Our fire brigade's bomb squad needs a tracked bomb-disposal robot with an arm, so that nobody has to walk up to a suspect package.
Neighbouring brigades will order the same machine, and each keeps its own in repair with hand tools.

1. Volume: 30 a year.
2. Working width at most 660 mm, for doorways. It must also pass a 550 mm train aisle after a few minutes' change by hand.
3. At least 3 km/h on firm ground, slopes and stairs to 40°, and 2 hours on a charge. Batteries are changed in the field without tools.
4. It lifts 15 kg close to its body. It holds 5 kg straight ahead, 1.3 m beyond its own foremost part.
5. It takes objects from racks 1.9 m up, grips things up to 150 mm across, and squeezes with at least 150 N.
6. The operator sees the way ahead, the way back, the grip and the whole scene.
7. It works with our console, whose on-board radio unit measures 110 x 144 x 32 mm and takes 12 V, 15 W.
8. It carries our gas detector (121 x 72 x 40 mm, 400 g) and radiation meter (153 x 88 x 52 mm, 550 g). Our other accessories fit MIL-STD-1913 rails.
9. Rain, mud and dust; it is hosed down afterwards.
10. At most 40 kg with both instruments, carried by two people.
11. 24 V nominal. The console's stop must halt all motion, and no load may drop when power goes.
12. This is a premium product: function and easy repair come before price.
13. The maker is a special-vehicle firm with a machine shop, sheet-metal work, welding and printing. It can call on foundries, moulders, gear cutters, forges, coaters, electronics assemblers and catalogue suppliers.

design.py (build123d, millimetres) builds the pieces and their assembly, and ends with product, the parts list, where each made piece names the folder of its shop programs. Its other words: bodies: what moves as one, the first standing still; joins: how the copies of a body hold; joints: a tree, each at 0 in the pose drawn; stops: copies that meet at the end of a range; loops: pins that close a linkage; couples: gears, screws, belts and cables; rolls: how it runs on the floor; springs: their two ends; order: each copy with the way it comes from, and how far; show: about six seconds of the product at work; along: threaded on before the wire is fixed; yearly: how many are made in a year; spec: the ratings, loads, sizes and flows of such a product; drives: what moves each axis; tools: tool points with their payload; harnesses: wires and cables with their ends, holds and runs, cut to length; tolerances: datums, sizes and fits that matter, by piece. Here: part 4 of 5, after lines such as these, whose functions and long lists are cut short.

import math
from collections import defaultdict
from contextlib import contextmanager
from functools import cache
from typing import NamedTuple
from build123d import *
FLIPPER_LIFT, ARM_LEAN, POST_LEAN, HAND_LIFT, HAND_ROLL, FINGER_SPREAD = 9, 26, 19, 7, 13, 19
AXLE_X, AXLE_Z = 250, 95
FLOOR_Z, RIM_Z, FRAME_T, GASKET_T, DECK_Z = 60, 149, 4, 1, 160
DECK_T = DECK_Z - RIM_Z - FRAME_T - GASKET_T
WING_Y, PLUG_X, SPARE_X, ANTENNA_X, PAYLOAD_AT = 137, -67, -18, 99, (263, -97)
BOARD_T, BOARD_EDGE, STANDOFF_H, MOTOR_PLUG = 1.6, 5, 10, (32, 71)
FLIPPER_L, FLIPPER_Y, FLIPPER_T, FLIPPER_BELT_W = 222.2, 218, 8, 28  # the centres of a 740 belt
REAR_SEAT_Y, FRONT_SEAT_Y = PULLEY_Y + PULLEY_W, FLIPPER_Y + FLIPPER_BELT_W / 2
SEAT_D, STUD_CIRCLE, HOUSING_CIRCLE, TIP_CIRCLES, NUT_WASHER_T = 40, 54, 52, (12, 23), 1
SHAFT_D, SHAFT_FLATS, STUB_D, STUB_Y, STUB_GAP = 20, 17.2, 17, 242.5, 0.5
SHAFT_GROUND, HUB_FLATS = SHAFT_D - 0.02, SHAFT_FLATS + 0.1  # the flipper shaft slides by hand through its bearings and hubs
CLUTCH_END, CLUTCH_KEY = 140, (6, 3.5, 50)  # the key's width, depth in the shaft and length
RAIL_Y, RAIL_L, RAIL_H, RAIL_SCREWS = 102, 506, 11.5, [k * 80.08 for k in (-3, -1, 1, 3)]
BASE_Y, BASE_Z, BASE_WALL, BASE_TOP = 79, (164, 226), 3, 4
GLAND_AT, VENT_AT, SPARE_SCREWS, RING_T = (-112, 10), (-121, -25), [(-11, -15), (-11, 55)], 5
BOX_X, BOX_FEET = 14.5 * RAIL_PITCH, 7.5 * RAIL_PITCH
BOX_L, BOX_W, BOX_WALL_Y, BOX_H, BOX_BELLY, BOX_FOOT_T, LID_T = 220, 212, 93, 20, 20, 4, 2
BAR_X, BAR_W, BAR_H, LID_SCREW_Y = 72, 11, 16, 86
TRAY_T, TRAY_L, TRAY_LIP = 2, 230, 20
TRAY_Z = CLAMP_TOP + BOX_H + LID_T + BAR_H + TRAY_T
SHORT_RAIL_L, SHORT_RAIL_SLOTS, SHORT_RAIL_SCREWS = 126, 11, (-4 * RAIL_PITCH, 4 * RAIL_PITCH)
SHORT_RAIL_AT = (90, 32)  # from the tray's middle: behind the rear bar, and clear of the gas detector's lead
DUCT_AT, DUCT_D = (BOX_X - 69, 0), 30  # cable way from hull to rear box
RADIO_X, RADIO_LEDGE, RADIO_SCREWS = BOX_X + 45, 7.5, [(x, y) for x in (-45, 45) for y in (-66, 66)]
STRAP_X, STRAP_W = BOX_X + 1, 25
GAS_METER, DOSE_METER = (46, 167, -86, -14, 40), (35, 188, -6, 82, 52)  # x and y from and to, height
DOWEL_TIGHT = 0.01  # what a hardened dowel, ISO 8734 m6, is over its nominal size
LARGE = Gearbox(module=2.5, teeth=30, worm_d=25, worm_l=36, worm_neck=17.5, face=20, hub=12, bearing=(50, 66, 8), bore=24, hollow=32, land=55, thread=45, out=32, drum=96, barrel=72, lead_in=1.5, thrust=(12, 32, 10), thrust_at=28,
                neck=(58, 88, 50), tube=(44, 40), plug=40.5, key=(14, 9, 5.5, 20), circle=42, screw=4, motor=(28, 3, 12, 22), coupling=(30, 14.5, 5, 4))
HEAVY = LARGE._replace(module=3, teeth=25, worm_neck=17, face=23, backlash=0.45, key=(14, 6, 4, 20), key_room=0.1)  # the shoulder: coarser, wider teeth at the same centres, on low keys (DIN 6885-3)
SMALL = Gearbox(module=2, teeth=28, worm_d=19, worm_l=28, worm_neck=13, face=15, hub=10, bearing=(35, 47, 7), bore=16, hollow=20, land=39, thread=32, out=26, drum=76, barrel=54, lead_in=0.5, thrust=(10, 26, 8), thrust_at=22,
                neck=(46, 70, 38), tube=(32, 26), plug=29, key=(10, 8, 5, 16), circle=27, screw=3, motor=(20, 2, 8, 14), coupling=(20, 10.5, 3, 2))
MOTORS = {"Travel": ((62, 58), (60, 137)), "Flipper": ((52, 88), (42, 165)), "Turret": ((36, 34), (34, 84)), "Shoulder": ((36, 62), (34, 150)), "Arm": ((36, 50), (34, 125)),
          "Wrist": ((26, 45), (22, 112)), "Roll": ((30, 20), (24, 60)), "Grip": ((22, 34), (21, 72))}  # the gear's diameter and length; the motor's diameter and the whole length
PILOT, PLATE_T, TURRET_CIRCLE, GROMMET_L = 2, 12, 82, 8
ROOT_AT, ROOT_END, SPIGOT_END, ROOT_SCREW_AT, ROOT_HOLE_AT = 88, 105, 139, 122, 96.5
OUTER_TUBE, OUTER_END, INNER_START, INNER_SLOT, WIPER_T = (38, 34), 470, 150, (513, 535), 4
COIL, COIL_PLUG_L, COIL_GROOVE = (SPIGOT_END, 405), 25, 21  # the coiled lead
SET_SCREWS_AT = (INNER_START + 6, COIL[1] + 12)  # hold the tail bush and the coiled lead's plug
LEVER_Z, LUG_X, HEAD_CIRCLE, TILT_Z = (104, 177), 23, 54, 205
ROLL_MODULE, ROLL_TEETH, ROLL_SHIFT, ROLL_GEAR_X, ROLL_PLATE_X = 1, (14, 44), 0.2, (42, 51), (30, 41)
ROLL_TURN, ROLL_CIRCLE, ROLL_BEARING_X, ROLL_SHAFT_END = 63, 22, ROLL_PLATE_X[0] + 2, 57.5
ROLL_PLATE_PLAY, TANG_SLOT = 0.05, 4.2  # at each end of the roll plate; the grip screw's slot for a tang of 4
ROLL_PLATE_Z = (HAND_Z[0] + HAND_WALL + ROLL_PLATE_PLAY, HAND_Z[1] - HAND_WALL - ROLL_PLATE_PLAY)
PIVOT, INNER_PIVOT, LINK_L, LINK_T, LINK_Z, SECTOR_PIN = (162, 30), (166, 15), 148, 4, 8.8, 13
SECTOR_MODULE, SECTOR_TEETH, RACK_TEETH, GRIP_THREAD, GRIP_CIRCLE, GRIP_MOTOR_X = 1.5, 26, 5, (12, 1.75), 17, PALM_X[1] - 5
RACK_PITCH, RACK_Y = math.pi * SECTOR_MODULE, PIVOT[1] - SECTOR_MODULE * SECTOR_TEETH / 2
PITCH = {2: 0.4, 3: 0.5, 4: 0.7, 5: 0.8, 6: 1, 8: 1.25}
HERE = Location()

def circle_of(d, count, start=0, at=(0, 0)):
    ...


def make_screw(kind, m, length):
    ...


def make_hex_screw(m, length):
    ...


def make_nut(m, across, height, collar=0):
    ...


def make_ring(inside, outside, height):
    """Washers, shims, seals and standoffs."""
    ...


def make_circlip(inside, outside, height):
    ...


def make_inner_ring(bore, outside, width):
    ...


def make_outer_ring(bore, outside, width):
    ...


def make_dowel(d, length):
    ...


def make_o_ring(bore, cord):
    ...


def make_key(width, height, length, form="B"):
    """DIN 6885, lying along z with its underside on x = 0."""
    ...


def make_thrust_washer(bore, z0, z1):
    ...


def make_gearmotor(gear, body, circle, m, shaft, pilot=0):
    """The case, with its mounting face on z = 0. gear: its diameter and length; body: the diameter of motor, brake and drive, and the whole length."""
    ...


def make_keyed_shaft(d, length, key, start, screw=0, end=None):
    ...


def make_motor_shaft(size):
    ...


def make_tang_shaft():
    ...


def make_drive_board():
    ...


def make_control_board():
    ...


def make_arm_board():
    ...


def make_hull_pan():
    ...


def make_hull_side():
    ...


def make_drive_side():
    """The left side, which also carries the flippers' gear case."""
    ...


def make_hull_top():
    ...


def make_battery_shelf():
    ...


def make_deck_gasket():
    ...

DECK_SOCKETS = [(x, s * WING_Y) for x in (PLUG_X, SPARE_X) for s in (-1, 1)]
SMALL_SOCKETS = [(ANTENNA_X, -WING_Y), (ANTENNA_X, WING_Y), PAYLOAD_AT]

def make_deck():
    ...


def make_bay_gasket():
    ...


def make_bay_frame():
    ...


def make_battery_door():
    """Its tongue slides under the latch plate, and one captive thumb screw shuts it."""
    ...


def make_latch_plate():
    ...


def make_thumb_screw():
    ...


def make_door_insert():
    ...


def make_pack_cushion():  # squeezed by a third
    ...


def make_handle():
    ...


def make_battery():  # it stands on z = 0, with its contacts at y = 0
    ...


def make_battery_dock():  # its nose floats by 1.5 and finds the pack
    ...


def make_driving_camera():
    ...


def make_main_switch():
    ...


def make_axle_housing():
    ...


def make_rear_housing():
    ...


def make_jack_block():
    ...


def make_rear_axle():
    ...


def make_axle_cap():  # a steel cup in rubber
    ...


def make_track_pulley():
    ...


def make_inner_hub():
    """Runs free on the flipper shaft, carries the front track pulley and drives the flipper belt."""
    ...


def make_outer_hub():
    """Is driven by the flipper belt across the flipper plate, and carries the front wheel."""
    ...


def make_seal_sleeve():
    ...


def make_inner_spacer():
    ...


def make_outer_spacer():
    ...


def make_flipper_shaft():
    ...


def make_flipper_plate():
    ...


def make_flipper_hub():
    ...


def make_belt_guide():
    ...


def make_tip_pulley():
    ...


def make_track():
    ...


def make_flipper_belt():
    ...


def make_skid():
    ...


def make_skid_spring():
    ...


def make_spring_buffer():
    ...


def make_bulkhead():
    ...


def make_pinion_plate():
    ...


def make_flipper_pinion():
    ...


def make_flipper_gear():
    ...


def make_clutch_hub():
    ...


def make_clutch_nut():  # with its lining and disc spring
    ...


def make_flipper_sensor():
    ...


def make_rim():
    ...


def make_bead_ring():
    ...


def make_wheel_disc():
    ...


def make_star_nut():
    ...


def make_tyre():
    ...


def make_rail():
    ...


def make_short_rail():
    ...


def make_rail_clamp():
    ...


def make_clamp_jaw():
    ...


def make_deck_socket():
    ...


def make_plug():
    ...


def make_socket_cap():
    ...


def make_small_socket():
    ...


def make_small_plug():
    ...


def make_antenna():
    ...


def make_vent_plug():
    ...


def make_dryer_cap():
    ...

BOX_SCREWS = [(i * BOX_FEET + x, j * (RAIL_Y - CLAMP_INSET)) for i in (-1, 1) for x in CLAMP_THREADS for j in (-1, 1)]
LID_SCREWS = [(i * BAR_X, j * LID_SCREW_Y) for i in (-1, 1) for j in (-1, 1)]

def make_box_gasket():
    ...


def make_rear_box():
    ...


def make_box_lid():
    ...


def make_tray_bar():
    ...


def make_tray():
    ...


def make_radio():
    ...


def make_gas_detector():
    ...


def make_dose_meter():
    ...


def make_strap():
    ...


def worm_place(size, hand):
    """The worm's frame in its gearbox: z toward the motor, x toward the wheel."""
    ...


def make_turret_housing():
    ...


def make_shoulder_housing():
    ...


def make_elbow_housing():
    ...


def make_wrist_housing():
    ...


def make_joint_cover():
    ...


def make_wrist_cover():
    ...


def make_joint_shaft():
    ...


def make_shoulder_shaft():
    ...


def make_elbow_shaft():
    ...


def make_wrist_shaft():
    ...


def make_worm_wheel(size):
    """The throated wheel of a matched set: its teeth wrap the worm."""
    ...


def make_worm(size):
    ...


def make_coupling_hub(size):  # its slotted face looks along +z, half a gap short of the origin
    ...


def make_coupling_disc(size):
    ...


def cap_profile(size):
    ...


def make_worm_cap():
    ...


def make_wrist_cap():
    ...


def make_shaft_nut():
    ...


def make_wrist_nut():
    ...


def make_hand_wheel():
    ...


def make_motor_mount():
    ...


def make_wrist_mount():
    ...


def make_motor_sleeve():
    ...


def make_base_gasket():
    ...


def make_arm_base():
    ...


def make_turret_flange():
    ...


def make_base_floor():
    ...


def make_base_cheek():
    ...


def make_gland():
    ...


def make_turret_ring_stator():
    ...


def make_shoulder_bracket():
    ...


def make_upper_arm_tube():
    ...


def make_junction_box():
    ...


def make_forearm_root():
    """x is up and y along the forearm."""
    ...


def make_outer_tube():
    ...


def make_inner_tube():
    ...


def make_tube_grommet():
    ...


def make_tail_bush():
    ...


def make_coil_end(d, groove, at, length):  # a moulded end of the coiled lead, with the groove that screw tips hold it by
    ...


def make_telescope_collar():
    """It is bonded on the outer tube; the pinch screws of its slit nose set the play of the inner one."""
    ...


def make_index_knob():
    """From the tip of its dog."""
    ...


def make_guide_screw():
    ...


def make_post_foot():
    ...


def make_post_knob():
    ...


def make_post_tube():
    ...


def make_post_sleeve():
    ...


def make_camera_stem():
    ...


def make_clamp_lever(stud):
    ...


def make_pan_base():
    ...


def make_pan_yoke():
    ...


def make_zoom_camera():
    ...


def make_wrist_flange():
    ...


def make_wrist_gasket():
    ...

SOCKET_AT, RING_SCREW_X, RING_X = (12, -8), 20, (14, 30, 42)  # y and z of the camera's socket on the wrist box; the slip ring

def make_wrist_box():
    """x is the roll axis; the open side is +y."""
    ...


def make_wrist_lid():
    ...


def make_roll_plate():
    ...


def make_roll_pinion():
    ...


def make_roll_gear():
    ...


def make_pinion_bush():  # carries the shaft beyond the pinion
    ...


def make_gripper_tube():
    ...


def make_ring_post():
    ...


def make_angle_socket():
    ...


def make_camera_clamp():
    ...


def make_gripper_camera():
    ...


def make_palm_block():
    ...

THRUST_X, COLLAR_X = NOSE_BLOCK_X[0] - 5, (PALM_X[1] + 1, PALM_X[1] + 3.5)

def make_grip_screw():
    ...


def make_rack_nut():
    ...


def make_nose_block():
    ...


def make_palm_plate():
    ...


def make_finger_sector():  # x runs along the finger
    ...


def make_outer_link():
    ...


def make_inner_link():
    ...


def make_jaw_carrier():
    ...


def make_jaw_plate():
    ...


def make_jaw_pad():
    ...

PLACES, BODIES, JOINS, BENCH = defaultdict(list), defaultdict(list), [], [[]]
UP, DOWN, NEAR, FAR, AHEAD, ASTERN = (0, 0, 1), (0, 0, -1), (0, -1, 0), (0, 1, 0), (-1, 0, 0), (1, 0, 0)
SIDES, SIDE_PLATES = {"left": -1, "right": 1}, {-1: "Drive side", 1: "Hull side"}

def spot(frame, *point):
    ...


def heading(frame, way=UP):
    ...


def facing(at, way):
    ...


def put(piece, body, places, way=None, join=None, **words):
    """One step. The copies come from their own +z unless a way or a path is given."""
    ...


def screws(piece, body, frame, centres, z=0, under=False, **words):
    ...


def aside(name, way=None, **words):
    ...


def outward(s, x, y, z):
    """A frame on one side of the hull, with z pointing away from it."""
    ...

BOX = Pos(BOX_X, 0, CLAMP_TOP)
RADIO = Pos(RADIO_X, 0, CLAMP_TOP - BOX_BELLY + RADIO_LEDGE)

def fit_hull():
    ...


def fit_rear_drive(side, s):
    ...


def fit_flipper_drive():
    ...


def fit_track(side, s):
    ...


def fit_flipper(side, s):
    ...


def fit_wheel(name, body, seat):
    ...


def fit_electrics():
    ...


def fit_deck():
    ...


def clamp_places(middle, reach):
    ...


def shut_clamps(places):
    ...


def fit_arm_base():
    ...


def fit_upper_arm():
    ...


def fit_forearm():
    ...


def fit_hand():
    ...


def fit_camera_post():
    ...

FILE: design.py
def fit_rear_box():
    clamps = clamp_places(BOX_X, BOX_FEET)
    with aside("rear box", AHEAD, travel=RAIL_L + 20):
        put("Rear box", "hull", BOX)
        put("Rail clamp", "hull", clamps, DOWN)
        screws("Cap screw M4x12", "hull", BOX, BOX_SCREWS, BOX_FOOT_T)
    shut_clamps(clamps)
    put("Duct sleeve", "hull", Pos(*DUCT_AT, DECK_Z - DECK_T), join=("Deck-1", "press"))
    put("Dryer cap", "hull", BOX * Pos(0, -BOX_WALL_Y, 9) * Plane.XZ.location)
    put("Radio", "hull", RADIO)
    screws("Button screw M3x6", "hull", RADIO, RADIO_SCREWS, 3)


def fit_rear_deck():
    top = BOX_H + LID_T
    screws("Payload plug", "hull", HERE, [PAYLOAD_AT], DECK_Z + 5)
    put("Box gasket", "hull", BOX * Pos(0, 0, BOX_H), join=("Rear box-1", "glue"))
    put("Box lid", "hull", BOX * Pos(0, 0, BOX_H))
    screws("Tray bar", "hull", BOX, [(-BAR_X, 0), (BAR_X, 0)], top)
    screws("Cap screw M4x20", "hull", BOX, LID_SCREWS, top + 10)
    rail, bolts = Pos(BOX_X + SHORT_RAIL_AT[0], SHORT_RAIL_AT[1], TRAY_Z) * Rot(0, 0, 90), [(x, 0) for x in SHORT_RAIL_SCREWS]
    with aside("tray", UP):
        tray = put("Tray", "hull", Pos(BOX_X, 0, TRAY_Z))
        put("Short rail", "hull", rail)
        screws("Cap screw M4x12", "hull", rail, bolts, 4)
        screws("Nut M4", "hull", rail, bolts, -TRAY_T, under=True)
    for s in (-1, 1):
        put("Tray screw", "hull", [BOX * facing((x, s * (BOX_W / 2 + TRAY_T), top + 6), (0, s, 0)) for x in (-BAR_X, BAR_X)])
    meters = [put(name, "hull", Pos((x0 + x1) / 2, (y0 + y1) / 2, TRAY_Z), join=(tray, "rests")) for name, (x0, x1, y0, y1, _) in (("Gas detector", GAS_METER), ("Dose meter", DOSE_METER))]
    strap = put("Strap", "hull", Pos(STRAP_X, 0, TRAY_Z), in_place="threaded")
    JOINS.extend([strap, other, "tie"] for other in (tray, *meters))  # pulled tight and closed by hook and loop, not knotted
    screws("Antenna", "hull", HERE, SMALL_SOCKETS[:2], DECK_Z + 5)
    screws("Plug", "hull", HERE, DECK_SOCKETS[:2], DECK_Z + 9)
    screws("Socket cap", "hull", HERE, DECK_SOCKETS[2:], DECK_Z + 9)


def fit_robot():
    fit_hull()
    for side, s in SIDES.items():
        fit_rear_drive(side, s)
    fit_flipper_drive()
    for side, s in SIDES.items():
        fit_track(side, s)
        fit_flipper(side, s)
    fit_electrics()
    fit_deck()
    fit_rear_box()
    fit_arm_base()
    fit_upper_arm()
    fit_forearm()
    fit_hand()
    fit_camera_post()
    fit_rear_deck()
    for side, s in SIDES.items():
        fit_wheel(f"{side} rear wheel", f"{side} drive", outward(s, AXLE_X, REAR_SEAT_Y, AXLE_Z))
        fit_wheel(f"{side} front wheel", f"{side} front wheel", outward(s, -AXLE_X, FRONT_SEAT_Y, AXLE_Z))


fit_robot()

if __name__ == "__main__":
    assembly = Compound(children=[
        *[place * make_hull_pan() for place in PLACES["Hull pan"]],  # Hull pan
        *[place * make_drive_side() for place in PLACES["Drive side"]],  # Drive side
        *[place * make_hull_side() for place in PLACES["Hull side"]],  # Hull side
        *[place * make_battery_shelf() for place in PLACES["Battery shelf"]],  # Battery shelf
        *[place * make_hull_top() for place in PLACES["Hull top"]],  # Hull top
        *[place * make_ring(3, 4.2, STANDOFF_H) for place in PLACES["Standoff"]],  # Standoff
        *[place * make_bay_frame() for place in PLACES["Bay frame"]],  # Bay frame
        *[place * make_bay_gasket() for place in PLACES["Bay gasket"]],  # Bay gasket
        *[place * make_screw("Cap", 4, 12) for place in PLACES["Cap screw M4x12"]],  # Cap screw M4x12
        *[place * make_jack_block() for place in PLACES["Jack block"]],  # Jack block
        *[place * make_nut(5, 8, 4.7) for place in PLACES["Nut M5"]],  # Nut M5
        *[place * make_driving_camera() for place in PLACES["Driving camera"]],  # Driving camera
        *[place * make_nut(12, 18, 6) for place in PLACES["Nut M12"]],  # Nut M12
        *[place * make_main_switch() for place in PLACES["Main switch"]],  # Main switch
        *[place * make_axle_housing() for place in PLACES["Axle housing"]],  # Axle housing
        *[place * make_inner_ring(20, 32, 7) for place in PLACES["Bearing 6804 inner"]],  # Bearing 6804 inner
        *[place * make_outer_ring(20, 32, 7) for place in PLACES["Bearing 6804 outer"]],  # Bearing 6804 outer
        *[place * make_ring(24, 32, 4) for place in PLACES["Shaft seal"]],  # Shaft seal
        *[place * make_rear_housing() for place in PLACES["Rear housing"]],  # Rear housing
        *[place * make_ring(28, 37, 4) for place in PLACES["Rear seal"]],  # Rear seal
        *[place * make_hex_screw(4, 40) for place in PLACES["Hex screw M4x40"]],  # Hex screw M4x40
        *[place * make_gearmotor(*MOTORS["Travel"], HOUSING_CIRCLE, 4, 14) for place in PLACES["Travel motor"]],  # Travel motor
        *[place * make_keyed_shaft(14, 25, 5, 1, screw=5) for place in PLACES["Travel motor shaft"]],  # Travel motor shaft
        *[place * make_screw("Cap", 4, 16) for place in PLACES["Cap screw M4x16"]],  # Cap screw M4x16
        *[place * make_rear_axle() for place in PLACES["Rear axle"]],  # Rear axle
        *[place * make_ring(5.3, 15, 2) for place in PLACES["Thick washer"]],  # Thick washer
        *[place * make_axle_cap() for place in PLACES["Axle cap"]],  # Axle cap
        *[place * make_screw("Cap", 5, 12) for place in PLACES["Cap screw M5x12"]],  # Cap screw M5x12
        *[place * make_nut(4, 7, 3.2, collar=1.8) for place in PLACES["Nut M4"]],  # Nut M4
        *[place * make_flipper_sensor() for place in PLACES["Flipper sensor"]],  # Flipper sensor
        *[place * make_ring(20.04, 28, 10) for place in PLACES["Flipper sensor rotor"]],  # Flipper sensor rotor
        *[place * make_bulkhead() for place in PLACES["Bulkhead"]],  # Bulkhead
        *[place * make_gearmotor(*MOTORS["Flipper"], 40, 5, 12, 32) for place in PLACES["Flipper motor"]],  # Flipper motor
        *[place * make_keyed_shaft(12, 40, 4, 4) for place in PLACES["Flipper motor shaft"]],  # Flipper motor shaft
        *[place * make_screw("Sunk", 5, 20) for place in PLACES["Sunk screw M5x20"]],  # Sunk screw M5x20
        *[place * make_flipper_pinion() for place in PLACES["Flipper pinion"]],  # Flipper pinion
        *[place * make_clutch_hub() for place in PLACES["Clutch hub"]],  # Clutch hub
        *[place * make_flipper_gear() for place in PLACES["Flipper gear"]],  # Flipper gear
        *[place * make_clutch_nut() for place in PLACES["Clutch nut"]],  # Clutch nut
        *[place * make_pinion_plate() for place in PLACES["Pinion plate"]],  # Pinion plate
        *[place * make_screw("Sunk", 5, 12) for place in PLACES["Sunk screw M5x12"]],  # Sunk screw M5x12
        *[place * make_flipper_shaft() for place in PLACES["Flipper shaft"]],  # Flipper shaft
        *[place * make_screw("Cap", 3, 6) for place in PLACES["Cap screw M3x6"]],  # Cap screw M3x6
        *[place * make_skid_spring() for place in PLACES["Skid spring"]],  # Skid spring
        *[place * make_spring_buffer() for place in PLACES["Spring buffer"]],  # Spring buffer
        *[place * make_screw("Button", 4, 10) for place in PLACES["Button screw M4x10"]],  # Button screw M4x10
        *[place * make_skid() for place in PLACES["Skid"]],  # Skid
        *[place * make_screw("Tapping", 3.5, 9.5) for place in PLACES["Tapping screw"]],  # Tapping screw
        *[place * make_screw("Tapping", 3.5, 8) for place in PLACES["Skid screw"]],  # Skid screw
        *[place * make_track_pulley() for place in PLACES["Track pulley"]],  # Track pulley
        *[place * make_seal_sleeve() for place in PLACES["Seal sleeve"]],  # Seal sleeve
        *[place * make_inner_hub() for place in PLACES["Inner hub"]],  # Inner hub
        *[place * make_inner_spacer() for place in PLACES["Inner spacer"]],  # Inner spacer
        *[place * make_screw("Cap", 5, 16) for place in PLACES["Cap screw M5x16"]],  # Cap screw M5x16
        *[place * make_track() for place in PLACES["Track"]],  # Track
        *[place * make_ring(20.1, 24, 1) for place in PLACES["Shim 20"]],  # Shim 20
        *[place * make_flipper_plate() for place in PLACES["Flipper plate"]],  # Flipper plate
        *[place * make_flipper_hub() for place in PLACES["Flipper hub"]],  # Flipper hub
        *[place * make_hex_screw(5, 60) for place in PLACES["Hex screw M5x60"]],  # Hex screw M5x60
        *[place * make_inner_ring(30, 42, 7) for place in PLACES["Bearing 6806 inner"]],  # Bearing 6806 inner
        *[place * make_outer_ring(30, 42, 7) for place in PLACES["Bearing 6806 outer"]],  # Bearing 6806 outer
        *[place * make_belt_guide() for place in PLACES["Belt guide"]],  # Belt guide
        *[place * make_tip_pulley() for place in PLACES["Tip pulley"]],  # Tip pulley
        *[place * make_screw("Cap", 3, 30) for place in PLACES["Cap screw M3x30"]],  # Cap screw M3x30
        *[place * make_nut(3, 5.5, 2.4, collar=1.6) for place in PLACES["Nut M3"]],  # Nut M3
        *[place * make_ring(17.1, 21.5, 1) for place in PLACES["Shim 17"]],  # Shim 17
        *[place * make_outer_hub() for place in PLACES["Outer hub"]],  # Outer hub
        *[place * make_inner_ring(17, 30, 7) for place in PLACES["Bearing 6903 inner"]],  # Bearing 6903 inner
        *[place * make_outer_ring(17, 30, 7) for place in PLACES["Bearing 6903 outer"]],  # Bearing 6903 outer
        *[place * make_outer_spacer() for place in PLACES["Outer spacer"]],  # Outer spacer
        *[place * make_screw("Cap", 5, 8) for place in PLACES["Cap screw M5x8"]],  # Cap screw M5x8
        *[place * make_ring(6.4, 21, 2) for place in PLACES["End washer"]],  # End washer
        *[place * make_screw("Button", 6, 12) for place in PLACES["Button screw M6x12"]],  # Button screw M6x12
        *[place * make_flipper_belt() for place in PLACES["Flipper belt"]],  # Flipper belt
        *[place * make_drive_board() for place in PLACES["Drive board"]],  # Drive board
        *[place * make_screw("Button", 3, 8) for place in PLACES["Button screw M3x8"]],  # Button screw M3x8
        *[place * make_control_board() for place in PLACES["Control board"]],  # Control board
        *[place * make_battery_door() for place in PLACES["Battery door"]],  # Battery door
        *[place * make_handle() for place in PLACES["Handle"]],  # Handle
        *[place * make_screw("Sunk", 5, 16) for place in PLACES["Sunk screw M5x16"]],  # Sunk screw M5x16
        *[place * make_battery() for place in PLACES["Battery"]],  # Battery
        *[place * make_battery_dock() for place in PLACES["Battery dock"]],  # Battery dock
        *[place * make_door_insert() for place in PLACES["Door insert"]],  # Door insert
        *[place * make_pack_cushion() for place in PLACES["Pack cushion"]],  # Pack cushion
        *[place * make_thumb_screw() for place in PLACES["Thumb screw"]],  # Thumb screw
        *[place * make_screw("Sunk", 4, 12) for place in PLACES["Sunk screw M4x12"]],  # Sunk screw M4x12
        *[place * make_latch_plate() for place in PLACES["Latch plate"]],  # Latch plate
        *[place * make_screw("Button", 4, 16) for place in PLACES["Button screw M4x16"]],  # Button screw M4x16
        *[place * make_deck_gasket() for place in PLACES["Deck gasket"]],  # Deck gasket
        *[place * make_deck() for place in PLACES["Deck"]],  # Deck
        *[place * make_rail() for place in PLACES["Rail"]],  # Rail
        *[place * make_screw("Cap", 4, 10) for place in PLACES["Cap screw M4x10"]],  # Cap screw M4x10
        *[place * make_deck_socket() for place in PLACES["Deck socket"]],  # Deck socket
        *[place * make_small_socket() for place in PLACES["Antenna socket"]],  # Antenna socket
        *[place * make_small_socket() for place in PLACES["Payload socket"]],  # Payload socket
        *[place * make_rear_box() for place in PLACES["Rear box"]],  # Rear box
        *[place * make_rail_clamp() for place in PLACES["Rail clamp"]],  # Rail clamp
        *[place * make_clamp_jaw() for place in PLACES["Clamp jaw"]],  # Clamp jaw
        *[place * make_screw("Cap", 5, 40) for place in PLACES["Cap screw M5x40"]],  # Cap screw M5x40
        *[place * make_screw("Cap", 4, 20) for place in PLACES["Cap screw M4x20"]],  # Cap screw M4x20
        *[place * make_ring(26, DUCT_D + 0.6, 13) for place in PLACES["Duct sleeve"]],  # Duct sleeve
        *[place * make_dryer_cap() for place in PLACES["Dryer cap"]],  # Dryer cap
        *[place * make_radio() for place in PLACES["Radio"]],  # Radio
        *[place * make_screw("Button", 3, 6) for place in PLACES["Button screw M3x6"]],  # Button screw M3x6
        *[place * make_arm_base() for place in PLACES["Arm base"]],  # Arm base
        *[place * make_base_cheek() for place in PLACES["Base cheek"]],  # Base cheek
        *[place * make_screw("Button", 5, 10) for place in PLACES["Button screw M5x10"]],  # Button screw M5x10
        *[place * make_gland() for place in PLACES["Gland"]],  # Gland
        *[place * make_vent_plug() for place in PLACES["Vent plug"]],  # Vent plug
        *[place * make_turret_housing() for place in PLACES["Turret housing"]],  # Turret housing
        *[place * make_inner_ring(12, 32, 10) for place in PLACES["Bearing 7201 inner"]],  # Bearing 7201 inner
        *[place * make_outer_ring(12, 32, 10) for place in PLACES["Bearing 7201 outer"]],  # Bearing 7201 outer
        *[place * make_joint_shaft() for place in PLACES["Joint shaft"]],  # Joint shaft
        *[place * make_o_ring(52.5, 1.5) for place in PLACES["O ring 52"]],  # O ring 52
        *[place * make_inner_ring(*LARGE.bearing) for place in PLACES["Bearing RA5008 inner"]],  # Bearing RA5008 inner
        *[place * make_outer_ring(*LARGE.bearing) for place in PLACES["Bearing RA5008 outer"]],  # Bearing RA5008 outer
        *[place * make_key(14, 9, LARGE.key[3]) for place in PLACES["Key 14x9"]],  # Key 14x9
        *[place * make_key(8, 7, 8) for place in PLACES["Key 8x7"]],  # Key 8x7
        *[place * make_worm_wheel(LARGE) for place in PLACES["Worm wheel"]],  # Worm wheel
        *[place * make_joint_cover() for place in PLACES["Joint cover"]],  # Joint cover
        *[place * make_screw("Button", 3, 10) for place in PLACES["Button screw M3x10"]],  # Button screw M3x10
        *[place * make_shaft_nut() for place in PLACES["Shaft nut"]],  # Shaft nut
        *[place * make_dowel(5 + DOWEL_TIGHT, 12) for place in PLACES["Dowel 5x12"]],  # Dowel 5x12
        *[place * make_worm(LARGE) for place in PLACES["Worm"]],  # Worm
        *[place * make_coupling_hub(LARGE) for place in PLACES["Coupling hub"]],  # Coupling hub
        *[place * make_coupling_disc(LARGE) for place in PLACES["Coupling disc"]],  # Coupling disc
        *[place * make_worm_cap() for place in PLACES["Worm cap"]],  # Worm cap
        *[place * make_motor_sleeve() for place in PLACES["Motor sleeve"]],  # Motor sleeve
        *[place * make_motor_mount() for place in PLACES["Motor mount"]],  # Motor mount
        *[place * make_screw("Cap", 3, 12) for place in PLACES["Cap screw M3x12"]],  # Cap screw M3x12
        *[place * make_turret_flange() for place in PLACES["Turret flange"]],  # Turret flange
        *[place * make_screw("Sunk", 4, 16) for place in PLACES["Sunk screw M4x16"]],  # Sunk screw M4x16
        *[place * make_screw("Button", 3, 5) for place in PLACES["Button screw M3x5"]],  # Button screw M3x5
        *[place * make_gearmotor(*MOTORS["Turret"], *LARGE.motor) for place in PLACES["Turret motor"]],  # Turret motor
        *[place * make_motor_shaft(LARGE) for place in PLACES["Turret motor shaft"]],  # Turret motor shaft
        *[place * make_screw("Cap", 3, 20) for place in PLACES["Cap screw M3x20"]],  # Cap screw M3x20
        *[place * make_screw("Button", 5, 12) for place in PLACES["Button screw M5x12"]],  # Button screw M5x12
        *[place * make_screw("Sunk", 4, 10) for place in PLACES["Sunk screw M4x10"]],  # Sunk screw M4x10
        *[place * make_base_floor() for place in PLACES["Base floor"]],  # Base floor
        *[place * make_base_gasket() for place in PLACES["Base gasket"]],  # Base gasket
        *[place * make_arm_board() for place in PLACES["Arm board"]],  # Arm board
        *[place * make_turret_ring_stator() for place in PLACES["Turret slip ring"]],  # Turret slip ring
        *[place * make_ring(0, LARGE.bore - 0.1, 8) for place in PLACES["Turret slip ring rotor"]],  # Turret slip ring rotor
        *[place * make_screw("Sunk", 3, 8) for place in PLACES["Sunk screw M3x8"]],  # Sunk screw M3x8
        *[place * make_shoulder_bracket() for place in PLACES["Shoulder bracket"]],  # Shoulder bracket
        *[place * make_screw("Cap", 4, 30) for place in PLACES["Cap screw M4x30"]],  # Cap screw M4x30
        *[place * make_upper_arm_tube() for place in PLACES["Upper arm tube"]],  # Upper arm tube
        *[place * make_gearmotor(*MOTORS["Shoulder"], *LARGE.motor) for place in PLACES["Shoulder motor"]],  # Shoulder motor
        *[place * make_motor_shaft(LARGE) for place in PLACES["Shoulder motor shaft"]],  # Shoulder motor shaft
        *[place * make_gearmotor(*MOTORS["Arm"], *LARGE.motor) for place in PLACES["Arm motor"]],  # Arm motor
        *[place * make_motor_shaft(LARGE) for place in PLACES["Arm motor shaft"]],  # Arm motor shaft
        *[place * make_junction_box() for place in PLACES["Junction box"]],  # Junction box
        *[place * make_shoulder_housing() for place in PLACES["Shoulder housing"]],  # Shoulder housing
        *[place * make_shoulder_shaft() for place in PLACES["Shoulder shaft"]],  # Shoulder shaft
        *[place * make_key(14, 6, HEAVY.key[3]) for place in PLACES["Key 14x6"]],  # Key 14x6
        *[place * make_worm_wheel(HEAVY) for place in PLACES["Shoulder wheel"]],  # Shoulder wheel
        *[place * make_worm(HEAVY) for place in PLACES["Shoulder worm"]],  # Shoulder worm
        *[place * make_screw("Cap", 5, 20) for place in PLACES["Cap screw M5x20"]],  # Cap screw M5x20
        *[place * make_ring(5, LARGE.hollow + 1.9, GROMMET_L) for place in PLACES["Grommet"]],  # Grommet
        *[place * make_elbow_housing() for place in PLACES["Elbow housing"]],  # Elbow housing
        *[place * make_elbow_shaft() for place in PLACES["Elbow shaft"]],  # Elbow shaft
        *[place * make_hand_wheel() for place in PLACES["Hand wheel"]],  # Hand wheel
        *[place * make_forearm_root() for place in PLACES["Forearm root"]],  # Forearm root
        *[place * make_coil_end(20.9, 17, ROOT_SCREW_AT - ROOT_AT, COIL[0] - ROOT_AT) for place in PLACES["Coil socket"]],  # Coil socket
        *[place * make_outer_tube() for place in PLACES["Outer tube"]],  # Outer tube
        *[place * make_inner_tube() for place in PLACES["Inner tube"]],  # Inner tube
        *[place * make_telescope_collar() for place in PLACES["Telescope collar"]],  # Telescope collar
        *[place * make_tail_bush() for place in PLACES["Tail bush"]],  # Tail bush
        *[place * make_wrist_mount() for place in PLACES["Wrist mount"]],  # Wrist mount
        *[place * make_gearmotor(*MOTORS["Wrist"], *SMALL.motor) for place in PLACES["Wrist motor"]],  # Wrist motor
        *[place * make_motor_shaft(SMALL) for place in PLACES["Wrist motor shaft"]],  # Wrist motor shaft
        *[place * make_coil_end(25.7, COIL_GROOVE, SET_SCREWS_AT[1] - COIL[1], COIL_PLUG_L) for place in PLACES["Coil plug"]],  # Coil plug
        *[place * make_ring(11, 20, COIL[1] - COIL[0]) for place in PLACES["Coiled lead"]],  # Coiled lead
        *[place * make_screw("Set", 4, 5) for place in PLACES["Set screw M4x5"]],  # Set screw M4x5
        *[place * make_tube_grommet() for place in PLACES["Tube grommet"]],  # Tube grommet
        *[place * make_index_knob() for place in PLACES["Index knob"]],  # Index knob
        *[place * make_guide_screw() for place in PLACES["Guide screw"]],  # Guide screw
        *[place * make_ring(31.6, 38.1, WIPER_T) for place in PLACES["Wiper"]],  # Wiper
        *[place * make_wrist_housing() for place in PLACES["Wrist housing"]],  # Wrist housing
        *[place * make_inner_ring(*SMALL.thrust) for place in PLACES["Bearing 7000 inner"]],  # Bearing 7000 inner
        *[place * make_outer_ring(*SMALL.thrust) for place in PLACES["Bearing 7000 outer"]],  # Bearing 7000 outer
        *[place * make_wrist_shaft() for place in PLACES["Wrist shaft"]],  # Wrist shaft
        *[place * make_o_ring(36.5, 1.5) for place in PLACES["O ring 36"]],  # O ring 36
        *[place * make_inner_ring(35, 47, 7) for place in PLACES["Bearing 6807 inner"]],  # Bearing 6807 inner
        *[place * make_outer_ring(35, 47, 7) for place in PLACES["Bearing 6807 outer"]],  # Bearing 6807 outer
        *[place * make_key(10, 8, SMALL.key[3]) for place in PLACES["Key 10x8"]],  # Key 10x8
        *[place * make_key(6, 6, CLUTCH_KEY[2], "A") for place in PLACES["Key 6x6"]],  # Key 6x6
        *[place * make_worm_wheel(SMALL) for place in PLACES["Wrist wheel"]],  # Wrist wheel
        *[place * make_wrist_cover() for place in PLACES["Wrist cover"]],  # Wrist cover
        *[place * make_wrist_nut() for place in PLACES["Wrist nut"]],  # Wrist nut
        *[place * make_dowel(4 + DOWEL_TIGHT, 16) for place in PLACES["Dowel 4x16"]],  # Dowel 4x16
        *[place * make_ring(3.6, SMALL.hollow + 1.6, GROMMET_L) for place in PLACES["Wrist grommet"]],  # Wrist grommet
        *[place * make_worm(SMALL) for place in PLACES["Wrist worm"]],  # Wrist worm
        *[place * make_coupling_hub(SMALL) for place in PLACES["Small coupling hub"]],  # Small coupling hub
        *[place * make_coupling_disc(SMALL) for place in PLACES["Small coupling disc"]],  # Small coupling disc
        *[place * make_key(2, 2, 10) for place in PLACES["Key 2x2"]],  # Key 2x2
        *[place * make_wrist_cap() for place in PLACES["Wrist cap"]],  # Wrist cap

        *[place * make_screw("Button", 4, 12) for place in PLACES["Button screw M4x12"]],  # Button screw M4x12
        *[place * make_wrist_flange() for place in PLACES["Wrist flange"]],  # Wrist flange
        *[place * make_wrist_box() for place in PLACES["Wrist box"]],  # Wrist box
        *[place * make_roll_plate() for place in PLACES["Roll plate"]],  # Roll plate
        *[place * make_inner_ring(25, 37, 7) for place in PLACES["Bearing 6805 inner"]],  # Bearing 6805 inner
        *[place * make_outer_ring(25, 37, 7) for place in PLACES["Bearing 6805 outer"]],  # Bearing 6805 outer
        *[place * make_gearmotor(*MOTORS["Roll"], ROLL_CIRCLE, 3, 6, 14) for place in PLACES["Roll motor"]],  # Roll motor
        *[place * make_keyed_shaft(6, ROLL_SHAFT_END - ROLL_PLATE_X[0], 2, 12, end=21) for place in PLACES["Roll motor shaft"]],  # Roll motor shaft
        *[place * make_screw("Cap", 2, 10) for place in PLACES["Cap screw M2x10"]],  # Cap screw M2x10
        *[place * make_roll_pinion() for place in PLACES["Roll pinion"]],  # Roll pinion
        *[place * make_roll_gear() for place in PLACES["Roll gear"]],  # Roll gear
        *[place * make_pinion_bush() for place in PLACES["Pinion bush"]],  # Pinion bush
        *[place * make_ring_post() for place in PLACES["Ring post"]],  # Ring post
        *[place * make_screw("Sunk", 3, 10) for place in PLACES["Sunk screw M3x10"]],  # Sunk screw M3x10
        *[place * make_gripper_tube() for place in PLACES["Gripper tube"]],  # Gripper tube
        *[place * make_key(4, 4, 14) for place in PLACES["Key 4x4"]],  # Key 4x4
        *[place * make_palm_block() for place in PLACES["Palm block"]],  # Palm block
        *[place * make_gearmotor(*MOTORS["Grip"], GRIP_CIRCLE, 2, 6, 12) for place in PLACES["Grip motor"]],  # Grip motor
        *[place * make_tang_shaft() for place in PLACES["Grip motor shaft"]],  # Grip motor shaft
        *[place * make_screw("Cap", 2, 6) for place in PLACES["Cap screw M2x6"]],  # Cap screw M2x6
        *[place * make_ring(8, 10, 5) for place in PLACES["Sintered bush"]],  # Sintered bush
        *[place * make_ring(11.2, 20, 1) for place in PLACES["Thrust washer"]],  # Thrust washer
        *[place * make_grip_screw() for place in PLACES["Grip screw"]],  # Grip screw
        *[place * make_rack_nut() for place in PLACES["Rack nut"]],  # Rack nut
        *[place * make_thrust_washer(8.2, 1.55, 5) for place in PLACES["Thrust bearing seat"]],  # Thrust bearing seat
        *[place * make_thrust_washer(8, 0, 1.5) for place in PLACES["Thrust bearing race"]],  # Thrust bearing race
        *[place * make_nose_block() for place in PLACES["Nose block"]],  # Nose block
        *[place * make_jaw_carrier() for place in PLACES["Jaw carrier"]],  # Jaw carrier
        *[place * make_jaw_plate() for place in PLACES["Jaw plate"]],  # Jaw plate
        *[place * make_jaw_pad() for place in PLACES["Jaw pad"]],  # Jaw pad
        *[place * make_outer_link() for place in PLACES["Outer link"]],  # Outer link
        *[place * make_dowel(5, 26) for place in PLACES["Dowel 5x26"]],  # Dowel 5x26
        *[place * make_inner_link() for place in PLACES["Inner link"]],  # Inner link
        *[place * make_finger_sector() for place in PLACES["Finger sector"]],  # Finger sector
        *[place * make_dowel(4, 24) for place in PLACES["Dowel 4x24"]],  # Dowel 4x24
        *[place * make_palm_plate() for place in PLACES["Palm plate"]],  # Palm plate
        *[place * make_dowel(5, 8) for place in PLACES["Dowel 5x8"]],  # Dowel 5x8
        *[place * make_dowel(5 + DOWEL_TIGHT, 32) for place in PLACES["Dowel 5x32"]],  # Dowel 5x32
        *[place * make_dowel(4, 32) for place in PLACES["Dowel 4x32"]],  # Dowel 4x32
        *[place * make_circlip(23.9, 29, 1.2) for place in PLACES["Circlip 25"]],  # Circlip 25
        *[place * make_ring(0, 12, RING_X[1] - RING_X[0]) for place in PLACES["Roll slip ring"]],  # Roll slip ring
        *[place * make_ring(0, 12.4, RING_X[2] - RING_X[1]) for place in PLACES["Roll slip ring rotor"]],  # Roll slip ring rotor
        *[place * make_angle_socket() for place in PLACES["Angle socket"]],  # Angle socket
        *[place * make_plug() for place in PLACES["Plug"]],  # Plug
        *[place * make_wrist_gasket() for place in PLACES["Wrist gasket"]],  # Wrist gasket
        *[place * make_wrist_lid() for place in PLACES["Wrist lid"]],  # Wrist lid
        *[place * make_camera_clamp() for place in PLACES["Camera clamp"]],  # Camera clamp
        *[place * make_gripper_camera() for place in PLACES["Gripper camera"]],  # Gripper camera
        *[place * make_post_foot() for place in PLACES["Post foot"]],  # Post foot
        *[place * make_dowel(4, 10) for place in PLACES["Dowel 4x10"]],  # Dowel 4x10
        *[place * make_post_tube() for place in PLACES["Post tube"]],  # Post tube
        *[place * make_post_knob() for place in PLACES["Post knob"]],  # Post knob
        *[place * make_screw("Cap", 8, 35) for place in PLACES["Cap screw M8x35"]],  # Cap screw M8x35
        *[place * make_post_sleeve() for place in PLACES["Post sleeve"]],  # Post sleeve
        *[place * make_clamp_lever(32) for place in PLACES["Long clamp lever"]],  # Long clamp lever
        *[place * make_camera_stem() for place in PLACES["Camera stem"]],  # Camera stem
        *[place * make_pan_base() for place in PLACES["Pan base"]],  # Pan base
        *[place * make_pan_yoke() for place in PLACES["Pan yoke"]],  # Pan yoke
        *[place * make_zoom_camera() for place in PLACES["Zoom camera"]],  # Zoom camera
        *[place * make_clamp_lever(10) for place in PLACES["Short clamp lever"]],  # Short clamp lever
        *[place * make_small_plug() for place in PLACES["Payload plug"]],  # Payload plug
        *[place * make_box_gasket() for place in PLACES["Box gasket"]],  # Box gasket
        *[place * make_box_lid() for place in PLACES["Box lid"]],  # Box lid
        *[place * make_tray_bar() for place in PLACES["Tray bar"]],  # Tray bar
        *[place * make_short_rail() for place in PLACES["Short rail"]],  # Short rail
        *[place * make_tray() for place in PLACES["Tray"]],  # Tray
        *[place * make_screw("Button", 4, 8) for place in PLACES["Tray screw"]],  # Tray screw
        *[place * make_gas_detector() for place in PLACES["Gas detector"]],  # Gas detector
        *[place * make_dose_meter() for place in PLACES["Dose meter"]],  # Dose meter
        *[place * make_strap() for place in PLACES["Strap"]],  # Strap
        *[place * make_antenna() for place in PLACES["Antenna"]],  # Antenna
        *[place * make_socket_cap() for place in PLACES["Socket cap"]],  # Socket cap
        *[place * make_rim() for place in PLACES["Rim"]],  # Rim
        *[place * make_wheel_disc() for place in PLACES["Wheel disc"]],  # Wheel disc
        *[place * make_tyre() for place in PLACES["Tyre"]],  # Tyre
        *[place * make_bead_ring() for place in PLACES["Bead ring"]],  # Bead ring
        *[place * make_ring(SEAT_D, 48, 1.2 * NUT_WASHER_T) for place in PLACES["Nut washer"]],  # Nut washer
        *[place * make_star_nut() for place in PLACES["Star nut"]],  # Star nut
    ])


# ================================================================ the product
AL, AL_HARD, AL_SHEET, STAINLESS, STEEL, BRONZE, ACETAL = "aluminium 6061-T6", "aluminium 7075-T6", "aluminium 5052-H32", "stainless steel 303", "alloy steel 42CrMo4", "phosphor bronze", "acetal (POM)"
OLIVE, BLACK, PLASTIC = "#555a45 paint", "#1c1c20 anodised aluminium", "black plastic"


def thread(male, d, pitch, a, b):
    return {"male": male, "d": d, "pitch": pitch, "from": a if isinstance(a, list) else [0, 0, a], "to": b if isinstance(b, list) else [0, 0, b]}


def face_threads(m, circle, depth):
    return [thread(False, m, PITCH[m], [x, y, 0], [x, y, depth]) for x, y in circle_of(circle, 4, 45)]


def cap_seat(size, hand):
    along = worm_place(size, hand)
    return [thread(False, size.thrust[1] + 2, 1.5, spot(along, 0, 0, -size.drum / 2), spot(along, 0, 0, -size.worm_seat))]


MADE = [
    (AL_SHEET, OLIVE, "Hull pan, Hull side, Drive side, Hull top, Battery shelf"),
    (AL, OLIVE, "Deck, Bay frame, Battery door, Latch plate"),
    (AL_SHEET, BLACK, "Tray, Box lid, Base floor"),
    (AL, "#6f7466 anodised aluminium", "Track pulley, Axle housing, Rear housing, Jack block"),
    (AL, "aluminium", "Bulkhead, Pinion plate, Inner spacer, Outer spacer, Motor mount, Wrist mount, Motor sleeve, Roll plate, Ring post"),
    (AL, BLACK, "Inner hub, Tip pulley, Bead ring, Rail, Short rail, Rear box, Tray bar, Arm base, Base cheek, Turret flange, Turret housing, Shoulder housing, Elbow housing, Wrist housing, Joint cover, Wrist cover, "
                "Upper arm tube, Outer tube, Telescope collar, Post foot, Post knob, Post tube, Post sleeve, Camera stem, Wrist flange, Wrist box, Wrist lid, Camera clamp"),
    (AL, "#2a3140 anodised aluminium", "Inner tube"),
    (AL_HARD, BLACK, "Outer hub, Flipper plate, Flipper hub, Wheel disc, Rail clamp, Shoulder bracket, Forearm root, Joint shaft, Shoulder shaft, Elbow shaft, Wrist shaft, Worm cap, Wrist cap, Shaft nut, Wrist nut, Hand wheel, "
                     "Gripper tube, Palm block, Nose block, Palm plate, Outer link, Inner link, Jaw carrier, Jaw plate"),
    (AL_HARD, "anodised aluminium", "Clamp jaw, Rear axle, Flipper shaft"),
    (STAINLESS, "stainless steel", "Seal sleeve"),
    ("stainless steel 304", "polished stainless steel", "Handle"),
    ("stainless spring steel 301", "#26262a paint", "Skid spring"),
    ("case-hardening steel 16MnCr5", "blackened steel", "Flipper pinion, Flipper gear, Roll pinion, Roll gear"),
    (STEEL, "blackened steel", "Grip screw, Finger sector"),
    (BRONZE, "bronze", "Rack nut, Pinion bush"),
    (ACETAL, "#2c2d33 plastic", "Skid, Spring buffer, Belt guide, Tail bush"),
    (ACETAL, "#141416 plastic", "Rim, Star nut"),
    ("foam", "black rubber", "Deck gasket, Bay gasket, Box gasket, Base gasket, Wrist gasket, Pack cushion"),
    ("rubber NBR", "#77777a rubber", "Jaw pad"),
    ("FR4", "green", "Drive board, Control board, Arm board"),
]
PLANNED_THREADS = {
    "Arm base": [thread(False, 12, 1.5, [*GLAND_AT, BASE_Z[1]], [*GLAND_AT, BASE_Z[1] - 8])],
    "Grip screw": [thread(True, *GRIP_THREAD, THRUST_X, COLLAR_X[1] + 3.2)], "Rack nut": [thread(False, *GRIP_THREAD, *([s * RACK_TEETH * RACK_PITCH / 2, 0, 0] for s in (-1, 1)))],
    "Rear axle": [thread(True, SEAT_D, 1.5, 16, 4)], "Outer hub": [thread(True, SEAT_D, 1.5, 16, 4)], "Star nut": [thread(False, SEAT_D, 1.5, 0, 11.5)],
    **{f"{name} housing": cap_seat(size, hand) for name, size, hand in (("Turret", LARGE, -1), ("Shoulder", LARGE, 1), ("Elbow", LARGE, -1), ("Wrist", SMALL, -1))},
    **{name: [thread(True, size.thrust[1] + 2, 1.5, 1.5, cap_profile(size)[-1][1])] for name, size in (("Worm cap", LARGE), ("Wrist cap", SMALL))},
    **{name: [thread(True, size.thread, 1, -size.back - 7, -size.back - 1.5)] for name, size in (("Joint shaft", LARGE), ("Shoulder shaft", HEAVY), ("Elbow shaft", LARGE), ("Wrist shaft", SMALL))},
    **{name: [thread(False, size.thread, 1, -size.back, -size.back - 7)] for name, size in (("Shaft nut", LARGE), ("Hand wheel", LARGE), ("Wrist nut", SMALL))},
}


def flats(across, z, place):
    return [{"at": [round(x, 3), round(y, 3), z], "place": place} for x, y in circle_of(across, 4)]


TOLERANCES = {  # faces that are held closer than routine, and gauged
    "Flipper shaft": {"features": [{"at": [SHAFT_GROUND / 2, 0, 0], "size": "h6"}, *(face for s in (-1, 1) for face in flats(SHAFT_FLATS, s * FLIPPER_Y, 0.035))]},
    "Flipper hub": {"features": flats(HUB_FLATS, FLIPPER_T / 2 - 1, 0.02)},
    "Wrist box": {"features": [{"at": [sum(ROLL_PLATE_X) / 2, 0, z + s * ROLL_PLATE_PLAY], "place": 0.02} for z, s in zip(ROLL_PLATE_Z, (-1, 1))]},
    "Roll plate": {"features": [{"at": [0, z, (ROLL_PLATE_X[1] - ROLL_PLATE_X[0]) / 2], "place": 0.02} for z in ROLL_PLATE_Z]},
}


def bought(name, grams, finish=PLASTIC, material=AL, threads=(), **words):
    return {"bought": name, "finish": finish, "material": material, **({"grams": grams} if grams else {}), **({"threads": list(threads)} if threads else {}), **words}


def gearmotor(piece, name, grams, m, circle, end=()):
    return {piece: bought(name, grams, "#303034 paint", STEEL, face_threads(m, circle, -2.5 * m)), f"{piece} shaft": bought(name, None, "steel", STEEL, end)}


SCREW_NORMS = {"Cap": "ISO4762", "Button": "ISO7380", "Sunk": "ISO10642", "Set": "ISO4026", "Hex": "ISO4017"}
HARD_DOWELS = {"Dowel 5x12": 1.8, "Dowel 4x16": 1.5, "Dowel 5x32": 4.8}  # grams; these carry the joints' torque and the fingers' thrust
OTHER_BEARINGS = {"6806": ("ball bearing 6806-2RS 30x42x7", 26), "6807": ("ball bearing 6807-2RS 35x47x7", 30), "RA5008": ("crossed roller bearing RA5008 50x66x8", 84),
                  "7201": ("angular contact ball bearing 7201 12x32x10", 36), "7000": ("angular contact ball bearing 7000 10x26x8", 19)}
PTZ, COILED, CLUTCH = "pan-tilt servo unit with zoom camera and lamp 24 V 15 W", "coiled lead 2 x 0.5 with screened pair, 75 ohm coax and moulded ends, 340 to 660 long", "friction torque limiter 20 bore 120 Nm"
TURRET_RING, ROLL_RING, SENSOR = "capsule slip ring 22 mm, 4 x 10 A, CAN and video", "capsule slip ring 12.5 mm 4 x 2 A", "hollow-shaft absolute encoder 20 bore 24 V CAN"
PIECES = {
    **{name: {"folder": name.lower().replace(" ", "_"), "material": material, "finish": finish, **({"threads": PLANNED_THREADS[name]} if name in PLANNED_THREADS else {})}
       for material, finish, names in MADE for name in names.split(", ")},
    **{name: {"bought": f"{SCREW_NORMS[name.split()[0]]} {name.split()[2]}", "finish": "stainless steel"} for name in PLACES if name.split()[0] in SCREW_NORMS},
    **{name: {"bought": f"ISO2338 {name.split()[1]}", "finish": "stainless steel"} for name in PLACES if name.startswith("Dowel") and name not in HARD_DOWELS},
    **{name: bought(f"hardened dowel pin ISO 8734 C1 {name.split()[1]}", grams, "stainless steel", "stainless steel 420") for name, grams in HARD_DOWELS.items()},
    **{name: bought(OTHER_BEARINGS[size][0], round(OTHER_BEARINGS[size][1] * (0.3 if name.endswith("inner") else 0.7)), "steel", "bearing steel 100Cr6") if (size := name.split()[1]) in OTHER_BEARINGS else {"bought": f"BEARING {size}"}
       for name in PLACES if name.startswith("Bearing")},
    **{name: {"bought": norm, "finish": "stainless steel"} for name, norm in (("Nut M3", "ISO10511 M3"), ("Nut M4", "ISO10511 M4"), ("Nut M5", "ISO4032 M5"), ("Nut M12", "ISO4035 M12x1"), ("Tapping screw", "TAPPING 3.5x9.5"),
                                                                             ("Skid screw", "TAPPING 3.5x8"), ("Standoff", "STANDOFF M3x10"), ("Gland", "GLAND M12"))},
    "Tray screw": {"bought": "ISO7380 M4x8", "finish": "copper", "material": "bolt steel 23MnB4"},
    "O ring 52": {"bought": "ORING 52.5x1.5"},
    "O ring 36": {"bought": "ORING 36.5x1.5"},
    **{f"Key {size}": bought(f"parallel key DIN 6885 {form} {size}x{length}", grams, "steel", "steel C45")
       for size, form, length, grams in (("14x9", "B", 20, 20), ("10x8", "B", 16, 10), ("8x7", "B", 8, 4), ("6x6", "A", CLUTCH_KEY[2], 13), ("4x4", "B", 14, 2), ("2x2", "B", 10, 0.3))},
    "Worm": bought("worm shaft module 2.5, one start, case-hardened and ground, of a matched set 30:1 at 50 centres", 160, "steel", "case-hardening steel 16MnCr5"),
    "Worm wheel": bought("throated worm wheel module 2.5, 30 teeth, aluminium bronze CuAl10Ni, 200 Nm below 5 rpm", 380, "bronze", BRONZE),
    "Key 14x6": bought("low parallel key DIN 6885-3 B 14x6x20", 13, "steel", "steel C45"),
    "Shoulder worm": bought("worm shaft module 3, one start, case-hardened and ground, of a matched set 25:1 at 50 centres", 205, "steel", "case-hardening steel 16MnCr5"),
    "Shoulder wheel": bought("throated worm wheel module 3, 25 teeth, 23 wide, aluminium bronze CuAl10Ni, 275 Nm below 5 rpm", 425, "bronze", BRONZE),
    "Wrist worm": bought("worm shaft module 2, one start, case-hardened and ground, of a matched set 28:1 at 37.5 centres", 80, "steel", "case-hardening steel 16MnCr5"),
    "Wrist wheel": bought("throated worm wheel module 2, 28 teeth, aluminium bronze CuAl10Ni, 85 Nm below 5 rpm", 180, "bronze", BRONZE),
    "Coupling hub": bought("Oldham coupling hub 30, bore 12 with keyway", 52, "blackened steel", "steel C45"),
    "Coupling disc": bought("Oldham coupling disc 30, 25 Nm", 32, "bronze", BRONZE),
    "Small coupling hub": bought("Oldham coupling hub 20, bore 8 with keyway", 18, "blackened steel", "steel C45"),
    "Small coupling disc": bought("Oldham coupling disc 20, 7 Nm", 9, "bronze", BRONZE),
    "Thrust washer": bought("sintered bronze thrust washer 11.2x20x1", 1, "bronze", "sintered bronze"),
    "Guide screw": bought("set screw with dog point ISO 4028 M6x10", 1, "stainless steel", STAINLESS, [thread(True, 6, 1, 10, 3.8)]),
    "Wiper": bought("oiled felt ring 32x38x4", 1, "grey fabric", "felt"),
    "Thumb screw": bought("captive knurled screw M5x18", 10, OLIVE, STAINLESS, [thread(True, 5, 0.8, -12, -18)]),
    "Door insert": bought("flanged threaded insert M5 in M8", 3, "stainless steel", STAINLESS, [thread(True, 8, 1.25, -1, -14), thread(False, 5, 0.8, -6.5, -14)]),
    "Battery dock": bought("floating blind-mate power socket 2 x 30 A with leads", 25, material="PA6"),
    "Rear seal": bought("rotary shaft lip seal 28x37x4 NBR", 3, "black rubber", "rubber NBR"),
    "Axle cap": bought("sealing end cap 32x7 NBR", 6, "black rubber", "rubber NBR"),
    "Circlip 25": bought("circlip DIN 471 25x1.2", 2, "blackened steel", "spring steel", flexible=True),
    "Shim 20": bought("shim washer 20x24x1", 1, "stainless steel", STAINLESS),
    "Shim 17": bought("shim washer 17x21.5x1", 1, "stainless steel", STAINLESS),
    "End washer": bought("washer 6.4x21x2", 5, "stainless steel", STAINLESS),
    "Thick washer": bought("washer DIN 7349 5.3x15x2", 2, "stainless steel", STAINLESS),
    "Sintered bush": bought("sintered bronze bush 8x10x5", 1, "bronze", "sintered bronze"),
    **{f"Thrust bearing {half}": bought("thrust ball bearing F8-16M 8x16x5", 2, "steel", "bearing steel 100Cr6") for half in ("race", "seat")},
    "Nut washer": bought("rubber washer 40x48x1.2", 1, "black rubber", "rubber NBR"),
    "Shaft seal": bought("rotary shaft lip seal 24x32x4 NBR", 3, "black rubber", "rubber NBR"),
    "Grommet": bought("split sealing grommet 5x33.9x8", 7, "black rubber", "rubber EPDM"),
    "Wrist grommet": bought("split sealing grommet 3.6x21.6x8", 3, "black rubber", "rubber EPDM"),
    "Tube grommet": bought("oval rubber grommet 9x22", 1, "black rubber", "rubber EPDM"),
    "Duct sleeve": bought("rubber cable sleeve 26x30.6x13", 3, "black rubber", "rubber EPDM"),
    "Tyre": bought("knobby tyre 190x64 with foam insert", 380, "#3a3a3c rubber", "rubber NR"),
    "Track": bought("toothed belt T10 1400x37 with guide rib and welded cleats", 330, "#c4c09c rubber", "TPU"),
    "Flipper belt": bought("toothed belt T10 740x28 with welded cleats", 130, "#cfc9a0 rubber", "TPU"),
    "Strap": bought("hook-and-loop strap 25 mm", 12, "#2e2c2a fabric", "fabric"),
    **gearmotor("Travel motor", "brushless gear motor 24 V 250 W, planetary 30:1, 20 Nm, with Hall sensors and spring brake", 1700, 4, HOUSING_CIRCLE, [thread(False, 5, 0.8, 25, 12.5)]),
    **gearmotor("Flipper motor", "servo gear motor 24 V 60 W, planetary 676:1, 45 Nm, with CAN drive and brake", 1250, 5, 40),
    **gearmotor("Turret motor", "servo gear motor 24 V 60 W, planetary 66:1, 3.2 Nm, with CAN drive, absolute encoder and brake", 380, 3, LARGE.motor[0]),
    **gearmotor("Shoulder motor", "servo gear motor 24 V 100 W, planetary 285:1, 16.3 Nm, current-limited to 19 Nm, with CAN drive, absolute encoder and brake", 690, 3, LARGE.motor[0]),
    **gearmotor("Arm motor", "servo gear motor 24 V 100 W, planetary 156:1, 9.2 Nm, with CAN drive, absolute encoder and brake", 560, 3, LARGE.motor[0]),
    **gearmotor("Wrist motor", "servo gear motor 24 V 40 W, planetary 150:1, 4 Nm, with CAN drive, absolute encoder and brake", 260, 2, SMALL.motor[0]),
    **gearmotor("Roll motor", "servo gear motor 24 V 15 W, strain-wave 100:1, 3.3 Nm, long shaft, with CAN drive, encoder and brake", 190, 3, ROLL_CIRCLE),
    **gearmotor("Grip motor", "servo gear motor 24 V 25 W, planetary 231:1, 2.6 Nm, with CAN drive, bus terminator and encoder", 170, 2, GRIP_CIRCLE),
    "Clutch hub": bought(CLUTCH + ", hub", 220, "blackened steel", STEEL, [thread(True, 35, 1.5, 30, 16)]),
    "Clutch nut": bought(CLUTCH + ", adjusting nut with disc spring", 60, "blackened steel", STEEL, [thread(False, 35, 1.5, 0, 10)]),
    "Flipper sensor": bought(SENSOR, 60, threads=face_threads(4, HOUSING_CIRCLE, 10)),
    "Flipper sensor rotor": bought(SENSOR, 15),
    "Battery": bought("lithium-ion battery pack 25.2 V 8 Ah 200 Wh with protection, thermistor and fuse", 1450, material="PC-ABS V0"),
    "Main switch": bought("rotary main switch 32 V 10 A IP67", 20, threads=[thread(True, 12, 1, 0, -10)]),
    "Driving camera": bought("driving camera 12 V 3 W with lamps IP67", 70, threads=[thread(True, 12, 1, 0, -11)]),
    "Gripper camera": bought("gripper camera 24 V 3 W with lamps IP67", 170, BLACK),
    "Radio": bought("computer with data modem and video transmitter 12 V 15 W", 520, "aluminium"),
    "Antenna": bought("whip antenna 200 mm", 30, "#303034 plastic", "TPU", [thread(False, 10, 0.75, 0, 8)]),
    "Antenna socket": bought("coaxial bulkhead socket M12x1", 10, BLACK, "brass C360", [thread(True, 12, 1, 0, -8), thread(True, 10, 0.75, 13, 5)]),
    "Payload socket": bought("round socket 3-pole M12x1", 10, "#8e2a24 paint", "brass C360", [thread(True, 12, 1, 0, -8), thread(True, 10, 0.75, 13, 5)]),
    "Payload plug": bought("round plug 3-pole", 8, "stainless steel", "brass C360", [thread(False, 10, 0.75, 0, 8)]),
    "Deck socket": bought("round socket 8-pole 10 A M16x1 IP68", 22, "#7a2c28 paint", "brass C360", [thread(True, 16, 1, 0, -8), thread(True, 17, 1, 18, 9)]),
    "Angle socket": bought("round angle socket 4-pole with swivel thread M12x1 IP68", 22, "#5a3434 paint", threads=[thread(True, 12, 1, [0, 0, 0], [6, 0, 0]), thread(True, 17, 1, [-14, 0, 21], [-14, 0, 12])]),
    "Plug": bought("round plug 10 A IP68", 25, threads=[thread(False, 17, 1, 0, 9)]),
    "Socket cap": bought("screw cap for round socket", 8, threads=[thread(False, 17, 1, 0, 9)]),
    "Vent plug": bought("pressure vent M8", 6, "stainless steel", STAINLESS, [thread(True, 8, 1, 0, -6)]),
    "Dryer cap": bought("screw-in desiccant breather M8", 15, threads=[thread(True, 8, 1, 0, -8)]),
    "Turret slip ring": bought(TURRET_RING, 40, threads=[thread(False, 3, 0.5, 0, 7)]),
    "Turret slip ring rotor": bought(TURRET_RING, 10, material="PA6"),
    "Roll slip ring": bought(ROLL_RING, 8),
    "Roll slip ring rotor": bought(ROLL_RING, 3, material="PA6"),
    "Junction box": bought("sealed bus junction box 24 V 15 A, with two motor leads and a self-resetting fuse in each branch", 45, BLACK),
    "Coil socket": bought(COILED, 6, material="PA6"),
    "Coiled lead": bought(COILED, 70, "black rubber", "TPU"),
    "Coil plug": bought(COILED, 8, material="PA6"),
    "Index knob": bought("three-lobe knob screw M8 with dog point", 16, material="PA6", threads=[thread(True, 8, 1.25, 14, 3.5)]),
    "Long clamp lever": bought("clamping lever M6x32", 55, "#d5d5da paint", "zinc", [thread(True, 6, 1, 0, -32)]),
    "Short clamp lever": bought("clamping lever M6x10", 50, "#d5d5da paint", "zinc", [thread(True, 6, 1, 0, -10)]),
    "Pan base": bought(PTZ, 330, "#2c2c2e paint", threads=face_threads(4, HEAD_CIRCLE, 10)),
    "Pan yoke": bought(PTZ, 380, "#2c2c2e paint"),
    "Zoom camera": bought(PTZ, 620, "#2c2c2e paint"),
    "Gas detector": bought("hand-held multi-gas detector", 400, "#a9a5a2 plastic", "PC"),
    "Dose meter": bought("hand-held radiation meter", 550, "#ececf0 plastic", "ABS"),
}


def hinge(name, on, moves, frame, limits=None, axis=UP, **words):
    return {"name": name, "type": "hinge", "on": on, "moves": moves, "at": spot(frame), "axis": heading(frame, axis), **({"range": limits} if limits else {}), **words}


def wheel_hinge(name, on, s, x, y):
    return hinge(name, on, name, Pos(x, s * y, AXLE_Z), axis=NEAR)


def knob_screw(name, frame):
    return {"name": name, "type": "screw", "on": "forearm", "moves": name, "at": spot(frame), "axis": heading(frame), "pitch": PITCH[8], "range": [0, 10 * 360], "comes_out": True}


UNDONE, JAW_RANGE, RACK_RATE = 900, [-FINGER_SPREAD, 35 - FINGER_SPREAD], math.radians(PIVOT[1] - RACK_Y)
